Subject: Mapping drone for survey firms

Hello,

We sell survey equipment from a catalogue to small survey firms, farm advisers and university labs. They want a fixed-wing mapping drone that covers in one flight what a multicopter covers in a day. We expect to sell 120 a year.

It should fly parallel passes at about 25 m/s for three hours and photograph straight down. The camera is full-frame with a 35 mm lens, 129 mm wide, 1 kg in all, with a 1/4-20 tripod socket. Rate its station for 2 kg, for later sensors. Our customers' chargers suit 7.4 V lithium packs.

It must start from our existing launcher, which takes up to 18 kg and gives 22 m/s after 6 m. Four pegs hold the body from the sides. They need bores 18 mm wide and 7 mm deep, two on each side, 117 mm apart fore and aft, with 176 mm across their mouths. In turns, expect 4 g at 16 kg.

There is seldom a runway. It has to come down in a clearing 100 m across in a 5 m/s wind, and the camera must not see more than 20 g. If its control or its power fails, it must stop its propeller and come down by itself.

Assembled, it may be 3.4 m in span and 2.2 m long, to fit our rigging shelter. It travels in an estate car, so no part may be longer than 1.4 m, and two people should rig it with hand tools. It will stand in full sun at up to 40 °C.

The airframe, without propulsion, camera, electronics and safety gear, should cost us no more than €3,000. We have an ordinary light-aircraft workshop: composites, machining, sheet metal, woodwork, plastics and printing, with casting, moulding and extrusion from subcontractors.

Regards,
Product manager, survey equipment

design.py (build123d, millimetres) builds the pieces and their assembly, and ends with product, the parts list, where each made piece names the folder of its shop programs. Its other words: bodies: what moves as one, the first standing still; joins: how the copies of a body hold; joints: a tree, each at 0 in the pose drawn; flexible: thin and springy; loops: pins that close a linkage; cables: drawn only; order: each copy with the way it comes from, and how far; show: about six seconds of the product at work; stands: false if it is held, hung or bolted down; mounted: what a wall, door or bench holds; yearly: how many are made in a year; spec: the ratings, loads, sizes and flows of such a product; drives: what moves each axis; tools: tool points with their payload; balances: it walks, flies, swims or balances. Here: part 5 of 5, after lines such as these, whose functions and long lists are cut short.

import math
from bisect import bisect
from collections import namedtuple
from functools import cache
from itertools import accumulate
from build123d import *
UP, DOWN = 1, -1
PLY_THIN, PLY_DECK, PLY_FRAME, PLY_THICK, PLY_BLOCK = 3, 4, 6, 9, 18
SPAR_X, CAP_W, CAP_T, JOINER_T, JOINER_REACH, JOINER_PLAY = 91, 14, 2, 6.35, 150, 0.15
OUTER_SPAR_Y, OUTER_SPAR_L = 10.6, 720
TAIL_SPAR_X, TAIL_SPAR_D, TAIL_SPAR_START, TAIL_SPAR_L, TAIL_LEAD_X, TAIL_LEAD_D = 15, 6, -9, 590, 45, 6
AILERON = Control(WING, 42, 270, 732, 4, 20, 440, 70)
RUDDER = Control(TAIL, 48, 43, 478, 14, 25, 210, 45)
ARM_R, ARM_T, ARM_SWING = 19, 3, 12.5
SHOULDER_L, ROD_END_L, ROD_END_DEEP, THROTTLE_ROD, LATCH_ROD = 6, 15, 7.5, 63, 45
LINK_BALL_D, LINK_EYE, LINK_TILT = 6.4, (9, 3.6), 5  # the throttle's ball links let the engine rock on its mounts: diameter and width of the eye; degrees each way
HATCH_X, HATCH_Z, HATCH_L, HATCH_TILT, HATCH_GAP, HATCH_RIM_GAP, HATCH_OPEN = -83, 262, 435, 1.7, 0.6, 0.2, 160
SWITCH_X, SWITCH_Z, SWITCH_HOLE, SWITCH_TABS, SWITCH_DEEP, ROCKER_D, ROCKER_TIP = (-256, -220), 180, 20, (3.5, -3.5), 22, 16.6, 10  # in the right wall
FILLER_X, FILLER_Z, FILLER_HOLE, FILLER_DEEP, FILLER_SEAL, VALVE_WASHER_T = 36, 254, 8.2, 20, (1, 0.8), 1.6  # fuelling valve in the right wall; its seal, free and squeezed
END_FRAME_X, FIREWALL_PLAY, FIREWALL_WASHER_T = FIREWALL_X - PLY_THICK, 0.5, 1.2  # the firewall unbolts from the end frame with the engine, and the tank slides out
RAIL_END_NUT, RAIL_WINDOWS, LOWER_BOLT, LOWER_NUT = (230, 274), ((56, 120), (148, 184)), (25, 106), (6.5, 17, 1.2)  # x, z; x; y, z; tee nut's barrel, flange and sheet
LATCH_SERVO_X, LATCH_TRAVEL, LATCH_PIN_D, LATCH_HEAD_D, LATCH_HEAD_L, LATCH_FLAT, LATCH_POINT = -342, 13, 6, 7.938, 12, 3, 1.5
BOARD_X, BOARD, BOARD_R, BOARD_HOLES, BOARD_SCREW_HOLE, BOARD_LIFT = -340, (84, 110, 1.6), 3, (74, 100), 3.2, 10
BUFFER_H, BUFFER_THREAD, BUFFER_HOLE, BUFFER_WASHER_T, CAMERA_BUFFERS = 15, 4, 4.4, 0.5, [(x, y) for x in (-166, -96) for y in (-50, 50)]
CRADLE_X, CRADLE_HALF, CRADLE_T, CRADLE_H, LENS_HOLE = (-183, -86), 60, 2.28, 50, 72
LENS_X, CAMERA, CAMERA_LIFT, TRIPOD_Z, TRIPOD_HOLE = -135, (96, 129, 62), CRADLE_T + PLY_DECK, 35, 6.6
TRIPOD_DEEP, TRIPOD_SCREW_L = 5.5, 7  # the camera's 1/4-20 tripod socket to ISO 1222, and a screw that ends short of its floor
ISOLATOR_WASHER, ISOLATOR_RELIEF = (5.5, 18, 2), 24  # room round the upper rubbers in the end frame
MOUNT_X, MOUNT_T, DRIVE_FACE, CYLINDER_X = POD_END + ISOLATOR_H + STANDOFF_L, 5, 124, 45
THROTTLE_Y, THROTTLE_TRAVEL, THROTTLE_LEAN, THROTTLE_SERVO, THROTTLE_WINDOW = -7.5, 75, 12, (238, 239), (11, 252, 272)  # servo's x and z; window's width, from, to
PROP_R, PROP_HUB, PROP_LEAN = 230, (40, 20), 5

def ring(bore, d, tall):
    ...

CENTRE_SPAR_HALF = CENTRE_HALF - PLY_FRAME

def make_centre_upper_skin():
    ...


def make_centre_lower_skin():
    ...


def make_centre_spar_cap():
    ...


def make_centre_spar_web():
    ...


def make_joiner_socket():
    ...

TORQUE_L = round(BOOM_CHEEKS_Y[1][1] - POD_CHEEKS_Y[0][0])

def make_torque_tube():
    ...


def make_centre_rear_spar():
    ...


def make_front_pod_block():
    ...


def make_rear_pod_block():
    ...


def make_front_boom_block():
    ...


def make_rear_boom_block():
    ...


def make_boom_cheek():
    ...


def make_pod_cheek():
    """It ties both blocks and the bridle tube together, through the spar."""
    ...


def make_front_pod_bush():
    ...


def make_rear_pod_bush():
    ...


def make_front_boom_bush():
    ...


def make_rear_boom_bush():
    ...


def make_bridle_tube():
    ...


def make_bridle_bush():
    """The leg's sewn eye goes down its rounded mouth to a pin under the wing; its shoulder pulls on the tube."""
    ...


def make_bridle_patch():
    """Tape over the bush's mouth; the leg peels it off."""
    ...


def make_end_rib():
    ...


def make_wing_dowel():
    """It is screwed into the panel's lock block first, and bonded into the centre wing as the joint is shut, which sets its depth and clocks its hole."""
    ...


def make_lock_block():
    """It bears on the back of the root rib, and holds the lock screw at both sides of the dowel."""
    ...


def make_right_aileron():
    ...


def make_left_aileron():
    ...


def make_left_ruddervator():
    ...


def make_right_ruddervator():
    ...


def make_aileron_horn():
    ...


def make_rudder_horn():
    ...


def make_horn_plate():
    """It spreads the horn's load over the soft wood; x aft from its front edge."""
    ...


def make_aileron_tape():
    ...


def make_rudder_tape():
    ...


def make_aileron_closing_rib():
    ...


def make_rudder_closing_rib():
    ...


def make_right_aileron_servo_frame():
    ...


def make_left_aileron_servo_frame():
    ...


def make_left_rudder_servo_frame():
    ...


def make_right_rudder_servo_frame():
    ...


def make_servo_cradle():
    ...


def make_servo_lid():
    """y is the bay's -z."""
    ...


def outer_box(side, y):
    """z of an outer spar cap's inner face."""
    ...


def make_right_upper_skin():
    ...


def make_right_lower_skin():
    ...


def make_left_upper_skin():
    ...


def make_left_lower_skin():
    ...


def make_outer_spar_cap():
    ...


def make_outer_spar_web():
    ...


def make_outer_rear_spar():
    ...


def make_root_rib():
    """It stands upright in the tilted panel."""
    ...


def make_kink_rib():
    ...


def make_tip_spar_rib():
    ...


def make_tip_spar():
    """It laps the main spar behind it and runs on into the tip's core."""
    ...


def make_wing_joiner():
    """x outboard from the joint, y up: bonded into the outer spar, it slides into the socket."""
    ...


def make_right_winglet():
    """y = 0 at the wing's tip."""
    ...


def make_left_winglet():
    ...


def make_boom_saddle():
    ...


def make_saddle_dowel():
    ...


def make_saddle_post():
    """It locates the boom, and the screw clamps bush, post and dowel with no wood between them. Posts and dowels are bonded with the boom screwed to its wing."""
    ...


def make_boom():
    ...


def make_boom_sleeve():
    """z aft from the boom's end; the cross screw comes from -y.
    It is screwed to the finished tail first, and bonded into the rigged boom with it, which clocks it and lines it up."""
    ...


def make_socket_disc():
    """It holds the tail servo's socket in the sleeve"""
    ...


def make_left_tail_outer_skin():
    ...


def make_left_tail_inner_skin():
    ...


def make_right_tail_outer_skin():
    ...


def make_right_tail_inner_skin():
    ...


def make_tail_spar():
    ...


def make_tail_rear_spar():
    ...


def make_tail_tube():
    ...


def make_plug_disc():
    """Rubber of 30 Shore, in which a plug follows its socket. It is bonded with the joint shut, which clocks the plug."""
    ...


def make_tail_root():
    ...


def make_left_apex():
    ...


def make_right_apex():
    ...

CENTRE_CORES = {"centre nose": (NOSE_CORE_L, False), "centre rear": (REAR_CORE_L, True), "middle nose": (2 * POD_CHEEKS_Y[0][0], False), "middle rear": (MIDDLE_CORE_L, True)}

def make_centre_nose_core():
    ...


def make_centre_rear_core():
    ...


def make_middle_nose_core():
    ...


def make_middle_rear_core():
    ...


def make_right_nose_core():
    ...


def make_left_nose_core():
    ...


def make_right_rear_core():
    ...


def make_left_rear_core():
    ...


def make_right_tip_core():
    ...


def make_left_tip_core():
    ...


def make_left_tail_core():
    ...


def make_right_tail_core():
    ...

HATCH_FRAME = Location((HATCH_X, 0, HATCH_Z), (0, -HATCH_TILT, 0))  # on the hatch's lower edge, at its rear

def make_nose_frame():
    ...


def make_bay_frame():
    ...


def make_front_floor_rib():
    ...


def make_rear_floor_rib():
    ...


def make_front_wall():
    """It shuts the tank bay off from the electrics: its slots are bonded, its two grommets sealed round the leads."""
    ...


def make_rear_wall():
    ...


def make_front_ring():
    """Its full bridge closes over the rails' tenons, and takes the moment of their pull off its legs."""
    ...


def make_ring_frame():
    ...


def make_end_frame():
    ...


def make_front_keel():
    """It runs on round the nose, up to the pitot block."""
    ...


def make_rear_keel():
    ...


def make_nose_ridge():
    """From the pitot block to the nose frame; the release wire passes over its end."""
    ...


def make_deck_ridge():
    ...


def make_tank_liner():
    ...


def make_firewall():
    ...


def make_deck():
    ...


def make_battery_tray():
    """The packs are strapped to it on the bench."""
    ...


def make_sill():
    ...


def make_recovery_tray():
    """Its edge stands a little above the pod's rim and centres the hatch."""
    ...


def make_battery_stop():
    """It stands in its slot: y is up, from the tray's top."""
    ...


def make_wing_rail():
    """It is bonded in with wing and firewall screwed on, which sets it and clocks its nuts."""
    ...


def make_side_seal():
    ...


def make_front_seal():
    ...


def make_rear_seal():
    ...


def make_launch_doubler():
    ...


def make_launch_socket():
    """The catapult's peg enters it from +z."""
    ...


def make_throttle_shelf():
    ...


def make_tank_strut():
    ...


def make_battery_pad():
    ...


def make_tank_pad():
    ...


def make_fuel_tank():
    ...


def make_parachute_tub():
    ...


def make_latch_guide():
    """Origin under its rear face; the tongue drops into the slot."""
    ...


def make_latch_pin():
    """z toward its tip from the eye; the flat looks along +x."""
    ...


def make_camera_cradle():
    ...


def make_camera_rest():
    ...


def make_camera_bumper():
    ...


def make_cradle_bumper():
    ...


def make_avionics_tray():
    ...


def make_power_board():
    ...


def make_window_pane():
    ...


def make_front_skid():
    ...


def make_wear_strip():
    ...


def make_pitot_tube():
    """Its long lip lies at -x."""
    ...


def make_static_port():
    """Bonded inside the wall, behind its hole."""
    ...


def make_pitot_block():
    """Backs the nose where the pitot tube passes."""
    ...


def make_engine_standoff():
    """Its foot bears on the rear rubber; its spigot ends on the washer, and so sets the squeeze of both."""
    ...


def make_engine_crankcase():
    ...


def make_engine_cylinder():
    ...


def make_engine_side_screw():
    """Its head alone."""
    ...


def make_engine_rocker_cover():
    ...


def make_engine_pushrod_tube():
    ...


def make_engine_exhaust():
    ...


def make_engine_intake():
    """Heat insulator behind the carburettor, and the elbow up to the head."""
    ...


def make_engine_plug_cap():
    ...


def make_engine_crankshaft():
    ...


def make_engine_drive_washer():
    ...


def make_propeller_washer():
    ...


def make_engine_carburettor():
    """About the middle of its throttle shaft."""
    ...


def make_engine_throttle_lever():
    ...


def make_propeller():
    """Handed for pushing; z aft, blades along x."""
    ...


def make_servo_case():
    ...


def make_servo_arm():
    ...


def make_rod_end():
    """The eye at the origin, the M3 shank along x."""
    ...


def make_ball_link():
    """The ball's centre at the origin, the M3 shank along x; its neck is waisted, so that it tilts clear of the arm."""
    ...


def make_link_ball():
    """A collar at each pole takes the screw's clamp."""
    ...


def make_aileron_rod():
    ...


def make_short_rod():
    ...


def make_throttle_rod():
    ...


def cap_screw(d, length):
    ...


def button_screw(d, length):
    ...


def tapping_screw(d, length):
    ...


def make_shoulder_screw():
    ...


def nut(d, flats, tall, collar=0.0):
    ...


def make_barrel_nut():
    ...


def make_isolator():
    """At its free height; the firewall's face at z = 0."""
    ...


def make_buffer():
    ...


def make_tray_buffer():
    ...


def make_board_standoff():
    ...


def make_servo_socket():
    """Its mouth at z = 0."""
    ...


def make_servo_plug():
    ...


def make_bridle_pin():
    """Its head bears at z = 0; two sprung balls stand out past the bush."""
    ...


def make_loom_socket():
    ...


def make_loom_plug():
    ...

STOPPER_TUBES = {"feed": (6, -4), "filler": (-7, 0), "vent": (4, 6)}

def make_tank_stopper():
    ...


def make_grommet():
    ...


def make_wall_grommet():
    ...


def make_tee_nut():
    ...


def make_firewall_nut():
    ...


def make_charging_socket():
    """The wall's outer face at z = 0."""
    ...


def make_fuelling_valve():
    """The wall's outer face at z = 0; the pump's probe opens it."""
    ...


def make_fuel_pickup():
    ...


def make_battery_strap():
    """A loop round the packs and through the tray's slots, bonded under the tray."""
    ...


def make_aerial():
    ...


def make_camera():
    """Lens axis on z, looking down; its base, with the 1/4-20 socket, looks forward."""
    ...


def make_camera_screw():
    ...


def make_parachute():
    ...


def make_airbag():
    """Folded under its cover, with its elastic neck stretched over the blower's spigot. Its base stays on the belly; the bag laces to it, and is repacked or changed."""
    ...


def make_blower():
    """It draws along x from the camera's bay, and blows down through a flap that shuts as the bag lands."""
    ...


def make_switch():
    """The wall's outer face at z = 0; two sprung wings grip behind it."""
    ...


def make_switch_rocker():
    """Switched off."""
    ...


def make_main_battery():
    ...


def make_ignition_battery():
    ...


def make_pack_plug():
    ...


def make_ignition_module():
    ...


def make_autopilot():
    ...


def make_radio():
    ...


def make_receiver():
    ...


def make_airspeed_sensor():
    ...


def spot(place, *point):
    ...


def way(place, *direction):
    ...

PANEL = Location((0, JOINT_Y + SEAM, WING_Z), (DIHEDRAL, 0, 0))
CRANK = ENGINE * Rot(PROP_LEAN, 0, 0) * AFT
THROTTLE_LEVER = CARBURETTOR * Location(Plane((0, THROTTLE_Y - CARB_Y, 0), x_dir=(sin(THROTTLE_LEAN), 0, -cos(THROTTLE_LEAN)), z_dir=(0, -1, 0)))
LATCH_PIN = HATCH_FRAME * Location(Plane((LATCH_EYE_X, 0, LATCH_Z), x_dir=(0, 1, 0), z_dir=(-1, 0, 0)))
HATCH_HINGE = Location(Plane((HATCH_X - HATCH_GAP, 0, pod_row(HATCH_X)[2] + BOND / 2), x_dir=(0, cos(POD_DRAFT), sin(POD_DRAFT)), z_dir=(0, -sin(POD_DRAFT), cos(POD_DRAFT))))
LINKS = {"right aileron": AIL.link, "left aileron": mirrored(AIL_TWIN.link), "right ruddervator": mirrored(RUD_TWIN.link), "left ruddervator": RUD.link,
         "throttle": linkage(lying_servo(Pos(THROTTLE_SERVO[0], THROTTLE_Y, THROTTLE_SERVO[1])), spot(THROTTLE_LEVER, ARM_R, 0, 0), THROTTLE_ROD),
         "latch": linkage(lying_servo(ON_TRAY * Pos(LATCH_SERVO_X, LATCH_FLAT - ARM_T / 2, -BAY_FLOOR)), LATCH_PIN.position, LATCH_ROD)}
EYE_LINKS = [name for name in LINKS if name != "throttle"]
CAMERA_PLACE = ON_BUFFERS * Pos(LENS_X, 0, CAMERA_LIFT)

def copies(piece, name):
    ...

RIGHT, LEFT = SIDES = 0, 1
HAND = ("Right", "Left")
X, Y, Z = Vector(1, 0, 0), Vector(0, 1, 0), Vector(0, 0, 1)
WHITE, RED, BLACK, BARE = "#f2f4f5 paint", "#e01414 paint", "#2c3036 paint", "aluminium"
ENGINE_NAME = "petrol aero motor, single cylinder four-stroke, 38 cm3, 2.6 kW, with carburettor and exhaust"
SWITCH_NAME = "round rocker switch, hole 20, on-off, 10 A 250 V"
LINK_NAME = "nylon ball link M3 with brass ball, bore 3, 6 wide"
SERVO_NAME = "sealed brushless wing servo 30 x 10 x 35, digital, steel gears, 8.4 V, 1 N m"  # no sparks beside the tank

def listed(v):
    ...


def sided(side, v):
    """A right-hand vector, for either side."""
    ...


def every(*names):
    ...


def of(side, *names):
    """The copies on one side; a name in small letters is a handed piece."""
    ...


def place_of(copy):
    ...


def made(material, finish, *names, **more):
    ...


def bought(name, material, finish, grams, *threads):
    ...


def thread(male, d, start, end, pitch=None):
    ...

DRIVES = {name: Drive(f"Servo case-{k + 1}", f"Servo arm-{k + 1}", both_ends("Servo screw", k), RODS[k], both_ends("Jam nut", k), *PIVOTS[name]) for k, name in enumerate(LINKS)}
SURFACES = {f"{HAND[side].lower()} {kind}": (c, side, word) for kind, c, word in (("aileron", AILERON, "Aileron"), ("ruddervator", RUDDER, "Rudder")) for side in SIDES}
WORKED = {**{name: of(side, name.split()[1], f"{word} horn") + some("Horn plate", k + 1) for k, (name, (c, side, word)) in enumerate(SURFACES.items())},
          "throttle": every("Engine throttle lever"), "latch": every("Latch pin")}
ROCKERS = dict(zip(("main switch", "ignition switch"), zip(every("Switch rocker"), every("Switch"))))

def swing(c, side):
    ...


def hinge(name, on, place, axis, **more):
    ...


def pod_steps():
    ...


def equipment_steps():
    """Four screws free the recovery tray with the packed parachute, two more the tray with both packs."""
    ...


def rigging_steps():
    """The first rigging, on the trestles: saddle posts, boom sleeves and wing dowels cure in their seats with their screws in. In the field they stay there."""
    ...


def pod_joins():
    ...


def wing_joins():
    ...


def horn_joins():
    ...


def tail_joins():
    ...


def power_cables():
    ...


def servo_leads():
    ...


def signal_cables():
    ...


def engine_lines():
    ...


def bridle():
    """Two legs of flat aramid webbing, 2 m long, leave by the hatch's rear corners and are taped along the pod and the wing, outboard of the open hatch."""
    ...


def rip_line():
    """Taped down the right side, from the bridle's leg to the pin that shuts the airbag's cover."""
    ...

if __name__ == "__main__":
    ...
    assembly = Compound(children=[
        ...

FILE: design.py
        *copies(make_nose_frame(), "Nose frame"),  # Nose frame
        *copies(make_bay_frame(), "Bay frame"),  # Bay frame
        *copies(make_front_floor_rib(), "Front floor rib"),  # Front floor rib
        *copies(make_rear_floor_rib(), "Rear floor rib"),  # Rear floor rib
        *copies(make_front_wall(), "Front wall"),  # Front wall
        *copies(make_front_ring(), "Front ring"),  # Front ring
        *copies(make_ring_frame(), "Ring frame"),  # Ring frame
        *copies(make_rear_wall(), "Rear wall"),  # Rear wall
        *copies(make_firewall(), "Firewall"),  # Firewall
        *copies(make_end_frame(), "End frame"),  # End frame
        *copies(make_front_keel(), "Front keel"),  # Front keel
        *copies(make_rear_keel(), "Rear keel"),  # Rear keel
        *copies(make_nose_ridge(), "Nose ridge"),  # Nose ridge
        *copies(make_deck_ridge(), "Deck ridge"),  # Deck ridge
        *copies(ring(5.3, 15, FIREWALL_WASHER_T), "Firewall washer"),  # Firewall washer
        *copies(make_firewall_nut(), "Firewall nut"),  # Firewall nut
        *copies(cap_screw(5, 45), "Upper firewall screw"),  # Upper firewall screw
        *copies(cap_screw(5, 20), "Lower firewall screw"),  # Lower firewall screw
        *copies(make_deck(), "Deck"),  # Deck
        *copies(make_sill(), "Sill"),  # Sill
        *copies(make_recovery_tray(), "Recovery tray"),  # Recovery tray
        *copies(make_wing_rail(), "Wing rail"),  # Wing rail
        *copies(make_side_seal(), "Side seal"),  # Side seal
        *copies(make_front_seal(), "Front seal"),  # Front seal
        *copies(make_rear_seal(), "Rear seal"),  # Rear seal
        *copies(make_barrel_nut(), "Barrel nut"),  # Barrel nut
        *copies(make_launch_doubler(), "Launch doubler"),  # Launch doubler
        *copies(make_launch_socket(), "Launch socket"),  # Launch socket
        *copies(make_throttle_shelf(), "Throttle shelf"),  # Throttle shelf
        *copies(make_tank_strut(), "Tank strut"),  # Tank strut
        *copies(make_window_pane(), "Window pane"),  # Window pane
        *copies(make_front_skid(), "Front skid"),  # Front skid
        *copies(make_airbag(), "Airbag"),  # Airbag
        *copies(make_blower(), "Blower"),  # Blower
        *copies(make_wear_strip(), "Wear strip"),  # Wear strip
        *copies(make_pitot_tube(), "Pitot tube"),  # Pitot tube
        *copies(make_pitot_block(), "Pitot block"),  # Pitot block
        *copies(make_static_port(), "Static port"),  # Static port
        *copies(make_fuel_tank(), "Fuel tank"),  # Fuel tank
        *copies(make_tank_pad(), "Tank pad"),  # Tank pad
        *copies(make_tank_liner(), "Tank liner"),  # Tank liner
        *copies(make_fuelling_valve(), "Fuelling valve"),  # Fuelling valve
        *copies(ring(8, 13, FILLER_SEAL[0]), "Valve seal"),  # Valve seal
        *copies(ring(8.4, 16, VALVE_WASHER_T), "Valve washer"),  # Valve washer
        *copies(nut(8, 13, 4), "Valve nut"),  # Valve nut
        *copies(make_tank_stopper(), "Tank stopper"),  # Tank stopper
        *copies(make_fuel_pickup(), "Fuel pickup"),  # Fuel pickup
        *copies(make_isolator(), "Isolator"),  # Isolator
        *copies(ring(*ISOLATOR_WASHER), "Isolator washer"),  # Isolator washer
        *copies(nut(5, 8, 4.7, 1.5), "Isolator nut"),  # Isolator nut
        *copies(make_engine_standoff(), "Engine standoff"),  # Engine standoff
        *copies(make_grommet(), "Grommet"),  # Grommet
        *copies(make_wall_grommet(), "Wall grommet"),  # Wall grommet
        *copies(cap_screw(5, 80), "Engine screw"),  # Engine screw
        *copies(make_engine_crankcase(), "Engine crankcase"),  # Engine crankcase
        *copies(make_engine_cylinder(), "Engine cylinder"),  # Engine cylinder
        *copies(make_engine_side_screw(), "Engine side screw"),  # Engine side screw
        *copies(make_engine_rocker_cover(), "Engine rocker cover"),  # Engine rocker cover
        *copies(make_engine_exhaust(), "Engine exhaust"),  # Engine exhaust
        *copies(make_engine_intake(), "Engine intake"),  # Engine intake
        *copies(make_engine_plug_cap(), "Engine plug cap"),  # Engine plug cap
        *copies(make_engine_carburettor(), "Engine carburettor"),  # Engine carburettor
        *copies(make_engine_pushrod_tube(), "Engine pushrod tube"),  # Engine pushrod tube
        *copies(make_engine_throttle_lever(), "Engine throttle lever"),  # Engine throttle lever
        *copies(make_engine_crankshaft(), "Engine crankshaft"),  # Engine crankshaft
        *copies(make_engine_drive_washer(), "Engine drive washer"),  # Engine drive washer
        *copies(make_propeller(), "Propeller"),  # Propeller
        *copies(make_propeller_washer(), "Propeller washer"),  # Propeller washer
        *copies(nut(8, 13, 6.8, 2.4), "Propeller nut"),  # Propeller nut
        *copies(make_ignition_module(), "Ignition module"),  # Ignition module
        *copies(tapping_screw(3.5, 9.5), "Ignition screw"),  # Ignition screw
        *copies(make_battery_tray(), "Battery tray"),  # Battery tray
        *copies(button_screw(3, 10), "Battery screw"),  # Battery screw
        *copies(make_main_battery(), "Main battery"),  # Main battery

        *copies(make_battery_pad(), "Battery pad"),  # Battery pad
        *copies(make_ignition_battery(), "Ignition battery"),  # Ignition battery
        *copies(make_battery_strap(), "Battery strap"),  # Battery strap
        *copies(make_battery_stop(), "Battery stop"),  # Battery stop
        *copies(make_pack_plug(), "Pack plug"),  # Pack plug
        *copies(make_radio(), "Radio"),  # Radio
        *copies(make_receiver(), "Receiver"),  # Receiver
        *copies(make_airspeed_sensor(), "Airspeed sensor"),  # Airspeed sensor
        *copies(make_aerial(), "Aerial"),  # Aerial
        *copies(make_switch(), "Switch"),  # Switch
        *copies(make_switch_rocker(), "Switch rocker"),  # Switch rocker
        *copies(make_charging_socket(), "Charging socket"),  # Charging socket
        *copies(nut(16, 19, 2.5), "Socket nut"),  # Socket nut
        *copies(make_board_standoff(), "Board standoff"),  # Board standoff
        *copies(button_screw(3, 8), "Standoff screw"),  # Standoff screw
        *copies(make_power_board(), "Power board"),  # Power board
        *copies(button_screw(3, 5), "Board screw"),  # Board screw
        *copies(make_buffer(), "Buffer"),  # Buffer
        *copies(make_tray_buffer(), "Tray buffer"),  # Tray buffer
        *copies(nut(4, 7, 3.2, 1.8), "Buffer nut"),  # Buffer nut
        *copies(ring(4.3, 9, BUFFER_WASHER_T), "Buffer washer"),  # Buffer washer
        *copies(button_screw(4, 6), "Buffer screw"),  # Buffer screw
        *copies(make_avionics_tray(), "Avionics tray"),  # Avionics tray
        *copies(make_autopilot(), "Autopilot"),  # Autopilot
        *copies(make_camera_cradle(), "Camera cradle"),  # Camera cradle
        *copies(make_camera_rest(), "Camera rest"),  # Camera rest
        *copies(make_camera_bumper(), "Camera bumper"),  # Camera bumper
        *copies(make_cradle_bumper(), "Cradle bumper"),  # Cradle bumper
        *copies(make_camera(), "Camera"),  # Camera
        *copies(make_camera_screw(), "Camera screw"),  # Camera screw
        *copies(make_parachute_tub(), "Parachute tub"),  # Parachute tub
        *copies(make_parachute(), "Parachute"),  # Parachute
        *copies(button_screw(3, 12), "Tray screw"),  # Tray screw
        *copies(make_tee_nut(), "Tee nut"),  # Tee nut
        *copies(make_latch_guide(), "Latch guide"),  # Latch guide
        *copies(button_screw(3, 20), "Guide screw"),  # Guide screw
        *copies(make_latch_pin(), "Latch pin"),  # Latch pin
        *copies(make_centre_upper_skin(), "Centre upper skin"),  # Centre upper skin
        *copies(make_centre_lower_skin(), "Centre lower skin"),  # Centre lower skin
        *copies(make_centre_spar_cap(), "Centre spar cap"),  # Centre spar cap
        *copies(make_centre_spar_web(), "Centre spar web"),  # Centre spar web
        *copies(make_centre_rear_spar(), "Centre rear spar"),  # Centre rear spar
        *copies(make_joiner_socket(), "Joiner socket"),  # Joiner socket
        *copies(make_torque_tube(), "Torque tube"),  # Torque tube
        *copies(make_front_pod_block(), "Front pod block"),  # Front pod block
        *copies(make_front_boom_block(), "Front boom block"),  # Front boom block
        *copies(make_rear_pod_block(), "Rear pod block"),  # Rear pod block
        *copies(make_rear_boom_block(), "Rear boom block"),  # Rear boom block
        *copies(make_pod_cheek(), "Pod cheek"),  # Pod cheek
        *copies(make_boom_cheek(), "Boom cheek"),  # Boom cheek
        *copies(make_front_pod_bush(), "Front pod bush"),  # Front pod bush
        *copies(make_rear_pod_bush(), "Rear pod bush"),  # Rear pod bush
        *copies(make_front_boom_bush(), "Front boom bush"),  # Front boom bush
        *copies(make_rear_boom_bush(), "Rear boom bush"),  # Rear boom bush
        *copies(make_bridle_tube(), "Bridle tube"),  # Bridle tube
        *copies(make_bridle_bush(), "Bridle bush"),  # Bridle bush
        *copies(make_bridle_pin(), "Bridle pin"),  # Bridle pin
        *copies(make_bridle_patch(), "Bridle patch"),  # Bridle patch
        *copies(make_centre_nose_core(), "Centre nose core"),  # Centre nose core
        *copies(make_centre_rear_core(), "Centre rear core"),  # Centre rear core
        *copies(make_middle_nose_core(), "Middle nose core"),  # Middle nose core
        *copies(make_middle_rear_core(), "Middle rear core"),  # Middle rear core
        *copies(make_end_rib(), "End rib"),  # End rib
        *copies(make_wing_dowel(), "Wing dowel"),  # Wing dowel
        *copies(make_servo_socket(), "Servo socket"),  # Servo socket
        *copies(make_loom_socket(), "Loom socket"),  # Loom socket
        *copies(make_loom_plug(), "Loom plug"),  # Loom plug
        *copies(make_servo_plug(), "Servo plug"),  # Servo plug
        *copies(cap_screw(5, 40), "Front pod screw"),  # Front pod screw
        *copies(cap_screw(5, 35), "Rear pod screw"),  # Rear pod screw
        *copies(cap_screw(4, 45), "Front boom screw"),  # Front boom screw
        *copies(cap_screw(4, 35), "Rear boom screw"),  # Rear boom screw
        *copies(make_right_upper_skin(), "Right upper skin"),  # Right upper skin
        *copies(make_left_upper_skin(), "Left upper skin"),  # Left upper skin
        *copies(make_right_lower_skin(), "Right lower skin"),  # Right lower skin
        *copies(make_left_lower_skin(), "Left lower skin"),  # Left lower skin
        *copies(make_right_winglet(), "Right winglet"),  # Right winglet
        *copies(make_left_winglet(), "Left winglet"),  # Left winglet
        *copies(make_outer_spar_cap(), "Outer spar cap"),  # Outer spar cap
        *copies(make_outer_spar_web(), "Outer spar web"),  # Outer spar web
        *copies(make_outer_rear_spar(), "Outer rear spar"),  # Outer rear spar
        *copies(make_root_rib(), "Root rib"),  # Root rib
        *copies(make_lock_block(), "Lock block"),  # Lock block
        *copies(make_right_nose_core(), "Right nose core"),  # Right nose core
        *copies(make_left_nose_core(), "Left nose core"),  # Left nose core
        *copies(make_right_rear_core(), "Right rear core"),  # Right rear core
        *copies(make_left_rear_core(), "Left rear core"),  # Left rear core
        *copies(make_right_tip_core(), "Right tip core"),  # Right tip core
        *copies(make_left_tip_core(), "Left tip core"),  # Left tip core
        *copies(make_tip_spar_rib(), "Tip spar rib"),  # Tip spar rib
        *copies(make_kink_rib(), "Kink rib"),  # Kink rib
        *copies(make_tip_spar(), "Tip spar"),  # Tip spar
        *copies(make_wing_joiner(), "Wing joiner"),  # Wing joiner
        *copies(button_screw(3, 14), "Lock screw"),  # Lock screw
        *copies(make_right_aileron(), "Right aileron"),  # Right aileron
        *copies(make_left_aileron(), "Left aileron"),  # Left aileron
        *copies(make_aileron_tape(), "Aileron tape"),  # Aileron tape
        *copies(make_aileron_horn(), "Aileron horn"),  # Aileron horn
        *copies(make_aileron_closing_rib(), "Aileron closing rib"),  # Aileron closing rib
        *copies(make_right_aileron_servo_frame(), "Right aileron servo frame"),  # Right aileron servo frame
        *copies(make_left_aileron_servo_frame(), "Left aileron servo frame"),  # Left aileron servo frame
        *copies(make_boom_saddle(), "Boom saddle"),  # Boom saddle
        *copies(make_saddle_post(), "Saddle post"),  # Saddle post
        *copies(make_saddle_dowel(), "Saddle dowel"),  # Saddle dowel
        *copies(make_boom(), "Boom"),  # Boom
        *copies(make_boom_sleeve(), "Boom sleeve"),  # Boom sleeve
        *copies(make_socket_disc(), "Socket disc"),  # Socket disc
        *copies(make_plug_disc(), "Plug disc"),  # Plug disc
        *copies(cap_screw(3, 25), "Cross screw"),  # Cross screw
        *copies(make_right_tail_outer_skin(), "Right tail outer skin"),  # Right tail outer skin
        *copies(make_left_tail_outer_skin(), "Left tail outer skin"),  # Left tail outer skin
        *copies(make_right_tail_inner_skin(), "Right tail inner skin"),  # Right tail inner skin
        *copies(make_left_tail_inner_skin(), "Left tail inner skin"),  # Left tail inner skin
        *copies(make_right_apex(), "Right apex"),  # Right apex
        *copies(make_left_apex(), "Left apex"),  # Left apex
        *copies(make_tail_root(), "Tail root"),  # Tail root
        *copies(make_tail_tube(), "Tail tube"),  # Tail tube
        *copies(make_tail_spar(), "Tail spar"),  # Tail spar
        *copies(make_right_tail_core(), "Right tail core"),  # Right tail core
        *copies(make_left_tail_core(), "Left tail core"),  # Left tail core
        *copies(make_tail_rear_spar(), "Tail rear spar"),  # Tail rear spar
        *copies(make_right_ruddervator(), "Right ruddervator"),  # Right ruddervator
        *copies(make_left_ruddervator(), "Left ruddervator"),  # Left ruddervator
        *copies(make_rudder_tape(), "Rudder tape"),  # Rudder tape
        *copies(make_rudder_horn(), "Rudder horn"),  # Rudder horn
        *copies(make_rudder_closing_rib(), "Rudder closing rib"),  # Rudder closing rib
        *copies(make_right_rudder_servo_frame(), "Right rudder servo frame"),  # Right rudder servo frame
        *copies(make_left_rudder_servo_frame(), "Left rudder servo frame"),  # Left rudder servo frame
        *copies(button_screw(3, 12), "Apex screw"),  # Apex screw
        *copies(nut(3, 5.5, 2.4, 1.6), "Apex nut"),  # Apex nut
        *copies(make_horn_plate(), "Horn plate"),  # Horn plate
        *copies(make_servo_case(), "Servo case"),  # Servo case
        *copies(make_servo_arm(), "Servo arm"),  # Servo arm
        *copies(make_servo_cradle(), "Servo cradle"),  # Servo cradle
        *copies(make_servo_lid(), "Servo lid"),  # Servo lid
        *copies(tapping_screw(2.2, 6.5), "Servo screw"),  # Servo screw
        *copies(tapping_screw(2.2, 6.5), "Lid screw"),  # Lid screw
        *copies(nut(3, 5.5, 1.5), "Jam nut"),  # Jam nut
        *copies(make_rod_end(), "Rod end"),  # Rod end
        *copies(make_shoulder_screw(), "Shoulder screw"),  # Shoulder screw
        *copies(make_ball_link(), "Ball link"),  # Ball link
        *copies(make_link_ball(), "Link ball"),  # Link ball
        *copies(button_screw(3, 10), "Link screw"),  # Link screw
        *copies(make_aileron_rod(), "Aileron rod"),  # Aileron rod
        *copies(make_short_rod(), "Short rod"),  # Short rod
        *copies(make_throttle_rod(), "Throttle rod"),  # Throttle rod
    ])

product = {
    "name": "Fixed-wing mapping drone",
    "yearly": 120,
    "pieces": {
        **made("PET", WHITE, "Right pod shell", "Left pod shell"),
        **made("PET", "white plastic", "Wear strip"),
        **made("ASA", WHITE, "Centre upper skin", "Centre lower skin", "Servo lid",
               *(f"{hand} {skin} skin" for hand in HAND for skin in ("upper", "lower", "tail outer", "tail inner"))),
        **made("ASA", RED, "Hatch"),
        **made("ASA", "light grey plastic", "Parachute tub"),
        **made("plywood", "birch", "Nose frame", "Bay frame", "Front floor rib", "Rear floor rib", "Front wall", "Front ring", "Ring frame", "End frame", "Rear wall", "Deck", "Sill", "Wing rail",
               "Front keel", "Rear keel", "Nose ridge", "Deck ridge", "Recovery tray", "Battery tray", "Battery stop", "Launch doubler", "Throttle shelf", "Tank strut",
               "Centre spar web", "Front pod block", "Rear pod block", "Front boom block", "Rear boom block", "End rib", "Outer spar web", "Root rib", "Tip spar rib", "Kink rib",
               "Tip spar", "Socket disc"),
        **made("plywood", WHITE, "Firewall", "Aileron closing rib", "Rudder closing rib", "Horn plate"),
        **made("spruce", WHITE, "Boom saddle"),
        **made("cedar", "cedar", "Centre rear spar", "Outer rear spar", "Tail rear spar"),
        **made("cedar", WHITE, "Right aileron", "Left aileron", "Right ruddervator", "Left ruddervator"),
        **made("ASA", WHITE, "Right winglet", "Left winglet", "Tail root", "Right apex", "Left apex"),
        **made("ASA", "black plastic", "Hatch tongue", "Pitot block", "Servo cradle", *(f"{hand} {kind} servo frame" for hand in HAND for kind in ("aileron", "rudder"))),
        **made("fabric", "#a9b0b5 fabric", "Hatch tape", flexible=True),
        **made("fabric", "#f2f4f5 fabric", "Aileron tape", "Rudder tape", "Bridle patch", flexible=True),
        **made("foam", "black foam", "Tank pad", "Tank liner", "Battery pad", "Camera bumper", "Cradle bumper"),
        **made("foam", "#f2f4f5 foam", "Front skid", "Side seal", "Front seal", "Rear seal", *(f"{name.capitalize()} core" for name in CENTRE_CORES),
               *(f"{hand} {kind} core" for hand in HAND for kind in ("nose", "rear", "tip", "tail"))),
        **made("rubber", "black rubber", "Plug disc"),
        **made("acrylic", "clear", "Window pane"),
        **made("phenolic laminate", "dark brown plastic", "Avionics tray", "Camera rest"),
        **made("HDPE", "white plastic", "Fuel tank"),
        **made("aluminium 6061-T6", BLACK, "Boom sleeve", "Engine standoff", "Aileron horn", "Rudder horn"),
        **made("aluminium 6061-T6", WHITE, "Launch socket"),
        **made("aluminium 6061-T6", BARE, "Tail tube", "Latch guide", "Pitot tube", "Static port", "Front pod bush", "Rear pod bush", "Front boom bush", "Rear boom bush", "Saddle post",
               "Bridle tube", "Bridle bush", "Lock block"),
        **made("aluminium 6063-T6", BARE, "Joiner socket"),
        **made("aluminium 7075-T6", BARE, "Wing joiner", "Wing dowel", "Saddle dowel", "Pod cheek", "Boom cheek"),
        **made("aluminium 5052-H32", BARE, "Camera cradle"),
        **made("stainless steel 303", "stainless steel", "Latch pin"),
        **made("FR4", "green", "Power board"),
        "Centre spar cap": bought(f"pultruded carbon strip 14 x 2 x {2 * CENTRE_SPAR_HALF:.0f}", "carbon fibre", "black plastic", 40),
        "Outer spar cap": bought(f"pultruded carbon strip 14 x 2 x {OUTER_SPAR_L}", "carbon fibre", "black plastic", 31),
        "Torque tube": bought(f"carbon tube 20 x 1.5 x {TORQUE_L}, wound at 45 degrees", "carbon fibre", "black plastic", 55),
        "Tail spar": bought(f"pultruded carbon rod 6 x {TAIL_SPAR_L}", "carbon fibre", "black plastic", 25),
        "Boom": bought("tapered carbon tube 39.4 to 28 x 1, white", "carbon fibre", WHITE, 115),
        "Engine crankcase": bought(ENGINE_NAME, "aluminium", "#24262a paint", 640),
        "Engine cylinder": bought(ENGINE_NAME, "aluminium", "#1c1d20 paint", 450),
        "Engine side screw": bought(ENGINE_NAME, "steel", "zinc steel", 1),
        "Engine rocker cover": bought(ENGINE_NAME, "aluminium", "#9b9fa3 paint", 60),
        "Engine pushrod tube": bought(ENGINE_NAME, "aluminium", "#1f3fb0 paint", 8),
        "Engine exhaust": bought(ENGINE_NAME, "stainless steel", "chrome", 50),
        "Engine intake": bought(ENGINE_NAME, "aluminium", "#24262a paint", 30),
        "Engine plug cap": bought(ENGINE_NAME, "steel", "#c4c6c4 paint", 12),
        "Engine carburettor": bought(ENGINE_NAME, "aluminium", "#a4a8aa paint", 95),
        "Engine throttle lever": bought(ENGINE_NAME, "steel", "zinc steel", 8, thread(False, 3, (ARM_R, 0, -ARM_T / 2), (ARM_R, 0, ARM_T / 2))),
        "Engine crankshaft": bought(ENGINE_NAME, "steel", "steel", 40, thread(True, 8, (0, 0, DRIVE_FACE + 12), (0, 0, DRIVE_FACE + PROP_HUB[1] + 16))),
        "Engine drive washer": bought(ENGINE_NAME, "aluminium", "#1f3fb0 paint", 30),
        "Propeller": bought("beech pusher propeller 460 x 250, varnished", "beech", "#b5741e paint", 105),
        "Propeller nut": {"bought": "ISO7040 M8", "finish": "blackened steel"},
        "Propeller washer": bought("propeller washer 8 x 30 x 4", "aluminium", BARE, 6),
        "Ignition module": bought("capacitor discharge ignition module 6 to 8.4 V 0.6 A, potted, with Hall sensor and speed output on their own return", "aluminium", BARE, 120),
        "Isolator": bought("collared rubber bush 20 x 10 for a captive two-piece mount, hole 14, bore 8.5, chloroprene 50 Shore A", "rubber CR", "black rubber", 3.5),
        "Isolator washer": bought("extra large washer 5.5 x 18 x 2, ISO 7094", "steel", "zinc steel", 3.6),
        **{name: bought(f"{kind} 15 high, M4 stud 10 mm and tapped hole", "silicone", "#5f8fc8 rubber", grams, thread(True, 4, (0, 0, 0), (0, 0, -10)),
                        thread(False, 4, (0, 0, BUFFER_H), (0, 0, BUFFER_H - BUFFER_THREAD)))
           for name, kind, grams in (("Buffer", "silicone gel mount 6 N/mm,", 6), ("Tray buffer", "hollow silicone ball mount 0.5 N/mm,", 4))},
        "Tank stopper": bought("fuel tank stopper 27 for a mouth of 24, with three brass tubes, petrol grade", "rubber NBR", "black rubber", 16),
        "Fuelling valve": bought("self-closing fuelling valve M8 x 1 for petrol, for hose of 3 bore", "brass", "nickel plated", 7, thread(True, 8, (0, 0, -0.5), (0, 0, -12), 1)),
        "Grommet": bought("push-in rubber grommet for a 10 mm hole, bore 5.5, 9 mm panel", "rubber NBR", "black rubber", 1) | {"flexible": True},
        "Wall grommet": bought("slit push-in rubber grommet for a 14 mm hole, bore 9, 4 mm panel", "rubber NBR", "black rubber", 1) | {"flexible": True},
        "Valve seal": bought("sealing washer 8 x 13 x 1, petrol grade", "rubber NBR", "black rubber", 0.1),
        "Charging socket": bought("panel socket M16 x 1 with cap, six female contacts 5 A", "PA6", "black plastic", 9, thread(True, 16, (0, 0, 0), (0, 0, -9), 1)),
        "Socket nut": bought("panel nut M16 x 1", "brass", "nickel plated", 2, thread(False, 16, (0, 0, 0), (0, 0, 2.5), 1)),
        "Bridle pin": bought("ball lock pin 5 x 16, 14 kN in double shear", "stainless steel", "stainless steel", 8),
        "Firewall washer": bought("large washer 5.3 x 15 x 1.2, ISO 7093", "steel", "zinc steel", 1.5),
        "Firewall nut": bought("pronged tee nut M5, barrel 6.5, flange 17", "steel", "zinc steel", 2.7, thread(False, 5, (0, 0, -LOWER_NUT[2]), (0, 0, 6.8))),
        "Fuel pickup": bought("weighted felt fuel pickup with filter, for hose of 3 bore", "brass", "brass", 14),
        "Servo case": bought(SERVO_NAME, "aluminium", "#2b2d31 paint", 26),
        "Servo arm": bought(SERVO_NAME, "aluminium", BLACK, 3, thread(False, 3, (ARM_R, 0, -ARM_T / 2), (ARM_R, 0, ARM_T / 2))),
        "Rod end": bought("nylon rod end M3, eye 4", "PA6", "black plastic", 0.6, thread(False, 3, (ROD_END_DEEP - 1.5, 0, 0), (ROD_END_L, 0, 0))),
        "Ball link": bought(LINK_NAME, "PA6", "black plastic", 0.5, thread(False, 3, (ROD_END_DEEP - 1, 0, 0), (ROD_END_L, 0, 0))),
        "Link ball": bought(LINK_NAME, "brass", "brass", 0.8),
        "Shoulder screw": bought("linkage pivot screw, shank 4 x 6, thread M3 x 4", "steel", "blackened steel", 1.6, thread(True, 3, (0, 0, 0), (0, 0, -4))),
        **{name: {"bought": f"ROD M3x{eyes - 2 * ROD_END_DEEP:.0f}"} for name, eyes in (("Aileron rod", AILERON.rod), ("Short rod", RUDDER.rod), ("Throttle rod", THROTTLE_ROD))},
        "Main battery": bought("lithium polymer pack 2S 7.4 V 16 Ah, with protection, thermistor and XT30 socket", "PVC", "#2a3f8f plastic", 740),
        "Ignition battery": bought("lithium polymer pack 2S 7.4 V 3 Ah, with protection, thermistor and XT30 socket", "PVC", "#2a3f8f plastic", 150),
        "Pack plug": bought("XT30 plug, two poles 15 A", "PA6", "yellow plastic", 1),
        "Battery strap": bought("hook and loop strap 20 x 300", "fabric", "black fabric", 6) | {"flexible": True},
        "Autopilot": bought("autopilot 5 V 2.5 W with three inertial units, magnetometers and barometers", "ABS", "black plastic", 60),
        "Radio": bought("telemetry radio 900 MHz 5 V 4 W with wire aerial", "aluminium", BARE, 35),
        "Receiver": bought("manual control receiver 2.4 GHz 5 V", "ABS", "black plastic", 12),
        "Airspeed sensor": bought("air data sensor 5 V, differential pressure and barometer, two static inlets", "ABS", "black plastic", 5),
        "Aerial": bought("corrected satellite receiver with patch aerial 5 V", "ABS", "black plastic", 45),
        "Switch": bought(SWITCH_NAME, "PA6", "black plastic", 4.1),
        "Switch rocker": bought(SWITCH_NAME, "PC", "black plastic", 1.6),
        "Camera": bought("full-frame survey camera 42 MP with 35 mm lens, 7.4 V 0.6 A supply coupler and data lead", "magnesium", "black plastic", 1000,
                         thread(False, 6.35, (CRADLE_X[0] + CRADLE_T - LENS_X, 0, TRIPOD_Z - CAMERA_LIFT), (CRADLE_X[0] + CRADLE_T - LENS_X + TRIPOD_DEEP, 0, TRIPOD_Z - CAMERA_LIFT), 1.27)),
        "Camera screw": bought(f"camera screw 1/4-20 x {TRIPOD_SCREW_L}", "stainless steel", "stainless steel", 9, thread(True, 6.35, (0, 0, 0), (0, 0, -TRIPOD_SCREW_L), 1.27)),
        "Parachute": bought("packed recovery parachute for 20 kg, with sprung pilot chute and two aramid legs of 5 kN", "fabric", "orange fabric", 900),
        "Airbag": bought("packed landing airbag 15 litres, coated ripstop nylon, with vents that open at 0.2 bar and a pinned cover", "fabric", "#f2f4f5 fabric", 70),
        "Blower": bought("radial blower 40 x 40 x 20, 7.4 V 1 A, 2 litres a second, with non-return flap", "PBT-GF30", "black plastic", 22),
        "Servo socket": bought("round keyed socket 8 mm, three poles 4 A", "PA6", "black plastic", 1),
        "Servo plug": bought("round keyed plug 8 mm, three poles 4 A", "PA6", "black plastic", 1),
        "Loom socket": bought("sealed push-pull socket 18 mm, IP67, twelve poles 4 A", "aluminium", BLACK, 12),
        "Loom plug": bought("sealed push-pull plug 18 mm, IP67, twelve poles 4 A", "aluminium", BLACK, 14),
        "Barrel nut": bought("slotted cross dowel M5, 10 x 18", "steel", "zinc steel", 9, thread(False, 5, (0, 0, -5), (0, 0, 5))),
        "Tee nut": bought("tee nut M3 x 5, four prongs, steel", "steel", "zinc steel", 1, thread(False, 3, (0, 0, -1), (0, 0, PLY_DECK))),
        "Board standoff": bought("brass hexagon pillar M3 x 10, tapped through", "brass", "brass", 1.8, thread(False, 3, (0, 0, 0), (0, 0, BOARD_LIFT))),
        # Machine screws that have no lock nut or wave washer carry a nylon locking patch
        **{name: {"bought": size} for name, size in {
            "Isolator nut": "ISO7040 M5", "Engine screw": "ISO4762 M5x80", "Link screw": "ISO7380 M3x10", "Valve nut": "ISO4035 M8x1",
            "Buffer washer": "DIN137 M4", "Standoff screw": "ISO7380 M3x8", "Board screw": "ISO7380 M3x5", "Buffer nut": "ISO10511 M4",
            "Buffer screw": "ISO7380 M4x6", "Tray screw": "ISO7380 M3x12", "Guide screw": "ISO7380 M3x20", "Front pod screw": "ISO4762 M5x40", "Rear pod screw": "ISO4762 M5x35",
            "Front boom screw": "ISO4762 M4x45", "Rear boom screw": "ISO4762 M4x35", "Lock screw": "ISO7380 M3x14", "Cross screw": "ISO4762 M3x25", "Apex screw": "ISO7380 M3x12",
            "Upper firewall screw": "ISO4762 M5x45", "Lower firewall screw": "ISO4762 M5x20", "Valve washer": "ISO7089 M8", "Battery screw": "ISO7380 M3x10", "Ignition screw": "TAPPING 3.5x9.5",
            "Apex nut": "ISO10511 M3", "Jam nut": "ISO4035 M3", "Servo screw": "TAPPING 2.2x6.5", "Lid screw": "TAPPING 2.2x6.5"}.items()},
    },
    "bodies": {
        "airframe": [],
        "propeller": every("Engine crankshaft", "Engine drive washer", "Propeller", "Propeller washer", "Propeller nut"),
        "hatch": every("Hatch", "Hatch tongue"),
        **{name: [rocker] for name, (rocker, _) in ROCKERS.items()},
        **{name: WORKED[name] + drive.pivots[1:] + drive.balls[1:] for name, drive in DRIVES.items()},
        **{f"{name} servo": [drive.arm, drive.pivots[0], *drive.balls[:1]] for name, drive in DRIVES.items()},
        **{f"{name} rod": [drive.rod, *drive.nuts, *drive.ends] for name, drive in DRIVES.items()},
    },
    "joins": pod_joins() + wing_joins() + tail_joins() + horn_joins(),
    "joints": [
        hinge("propeller", "airframe", CRANK * Pos(Z=DRIVE_FACE), Z),
        *(hinge(name, "airframe", place_of(WORKED[name][0]), Y, range=swing(c, side), flexes=of(side, f"{word} tape")[0])
          for name, (c, side, word) in SURFACES.items()),
        hinge("throttle", "airframe", THROTTLE_LEVER, Z, range=[-THROTTLE_TRAVEL / 2, THROTTLE_TRAVEL / 2]),
        {"name": "latch", "type": "slide", "on": "airframe", "moves": "latch", "at": listed(LATCH_PIN.position), "axis": listed(way(HATCH_FRAME, *X)), "range": [0, LATCH_TRAVEL]},
        hinge("hatch", "airframe", HATCH_HINGE, way(HATCH_HINGE.inverse(), *Y), range=[0, HATCH_OPEN], after={"latch": LATCH_TRAVEL}, flexes="Hatch tape-1", holds_by="load"),
        *(hinge(name, "airframe", place_of(unit[0]), -X, range=[0, 2 * ROCKER_TIP], holds_by=list(unit)) for name, unit in ROCKERS.items()),
        *(hinge(f"{name} servo", "airframe", link.servo, Z) for name, link in LINKS.items()),
        *(hinge(f"{name} rod", f"{name} servo", LINKS[name].ends[0], Z) for name in EYE_LINKS),
        hinge("throttle rod", "throttle servo", LINKS["throttle"].ends[0], Z, range=[-LINK_TILT, LINK_TILT]) | {"type": "ball"},
    ],
    "loops": [{"between": [f"{name} rod", name], "at": listed(link.ends[1].position)} | ({"axis": listed(way(link.servo, *Z))} if name in EYE_LINKS else {"type": "ball"})
              for name, link in LINKS.items()],
    "drives": [
        {"joint": "propeller", "by": ["Engine crankcase-1", "Engine crankshaft-1"], "rated": 3.4, "peak": 4, "speed": 7300 * 6},
        *({"joint": name, "by": [DRIVES[name].case, DRIVES[name].arm], "rated": 0.9, "peak": 1.5, "speed": 250} for name in SURFACES),
        {"joint": "throttle", "by": [DRIVES["throttle"].case, DRIVES["throttle"].arm], "rated": 0.5, "peak": 1, "speed": 400},
        {"joint": "latch", "by": [DRIVES["latch"].case, DRIVES["latch"].arm], "rated": 30, "peak": 50, "speed": 100},
    ],
    "tools": [{"on": "Camera cradle-1", "at": listed(CAMERA_PLACE.position), "payload_kg": 2}],
    "balances": True,  # it flies
    "stands": False,  # it has no undercarriage: the catapult's four pegs hold it
    "mounted": every("Launch socket"),
    # Servo rail: main pack, 7.4 V, 7 A peak, by the front switch and the board's 10 A fuse to five servos (1.1 A each at stall), the camera and the airbag's blower (1 A), each behind its own resetting fuse.
    # 5 V rail: its own 3 A fuse and step-down converter, by the autopilot's lead; the autopilot feeds radio, receiver, airspeed sensor and satellite receiver and triggers the camera.
    # Latch rail: its own fuse, and a reserve of 0.8 F behind diodes, which feeds the latch servo and the watchdog with or without the pack.
    # Recovery: once armed, the watchdog starts it at the autopilot's command, or 2 s after the pulses of the latch's channel stop. It cuts the spark, waits until the Hall pulses
    # have ceased for 0.5 s (5 s at most from the cut), and only then opens the latch and runs the blower. The spark needs both its permit and the autopilot's RUN.
    # Planned landing: the autopilot ends RUN 6 s ahead of the chosen point and gives its command at the point; the watchdog's 5 s count from the end of RUN.
    # Blower: a double-pole relay, held by the servo rail, drops it to the ignition pack and a fuse of its own if that rail fails; the watchdog runs it by an optically isolated switch behind the relay.
    # Ignition rail: its own pack, 7.4 V, 0.6 A, by the rear switch, a 2 A fuse and an optically isolated cut to the module; engine speed and pack state come back by optocouplers.
    # Charging: the socket in the right wall reaches both packs ahead of their switches, and gives ground power.
    # Stop: the rear switch, the autopilot's command, the watchdog or the loss of power to either each cut the ignition; the front switch cuts servos and autopilot.
    "cables": power_cables() + servo_leads() + signal_cables() + engine_lines() + bridle() + rip_line(),
    "order": pod_steps() + equipment_steps() + rigging_steps(),
    "show": [
        {"move": dict.fromkeys(ROCKERS, 2 * ROCKER_TIP), "seconds": 0.2},
        {"move": {"throttle": -30, "propeller": 720}, "seconds": 1, "steady": True},
        {"move": {"throttle": 35, "propeller": 2160, "right aileron": -16, "left aileron": 16}, "seconds": 1, "steady": True},
        {"move": {"propeller": 3600, "right aileron": 24, "left aileron": -24, "right ruddervator": 39, "left ruddervator": -39}, "seconds": 1, "steady": True},
        {"move": {"propeller": 5040, "right aileron": 4, "left aileron": -4, "right ruddervator": -11, "left ruddervator": -39}, "seconds": 1, "steady": True},
        {"move": {"throttle": -37, "propeller": 5490, "right ruddervator": 14, "left ruddervator": -14}, "seconds": 0.8},
        {"move": {"latch": LATCH_TRAVEL}, "seconds": 0.3},
        {"move": {"hatch": HATCH_OPEN}, "seconds": 1.2},
    ],
    "spec": {
        "grams": 11500,
        "size": [1895, 3000, None], "volts": 7.4, "run_hours": 3,
        "hot": {"Engine exhaust-1": 450, "Engine cylinder-1": 180, "Engine crankcase-1": 80, "Engine carburettor-1": 45, "Engine throttle lever-1": 45},
        # The pump fills the tank and the engine draws from it by the stopper's tubes; the hoses beyond them are among the cables
        "flows": [{"of": "petrol", "bar": 0.2, "bore": 2.5, **{end: listed(spot(place_of("Tank stopper-1"), *STOPPER_TUBES[tube], 8)) for end, tube in (("in", "filler"), ("out", "feed"))}}],
        # lift of each outer panel at 16 kg and 4 g, the static thrust, the parachute's opening shock on each leg, and the airbag under the keel and each half of the tail at touch-down
        "loads": [*({"on": of(side, "Outer spar cap")[0], "newtons": 195, "way": listed(Z), "at": listed(sided(side, spot(PANEL, SPAR_X, 400, outer_box(DOWN, 400))))} for side in SIDES),
                  {"on": "Engine crankcase-1", "newtons": 90, "way": listed(-X)},
                  *({"on": bush, "newtons": 1000, "way": listed(Z)} for bush in every("Bridle bush")),
                  {"on": "Rear keel-1", "newtons": 1300, "way": listed(Z)},
                  *({"on": tube, "newtons": 80, "way": listed(-Z)} for tube in every("Tail tube"))],
    },
}
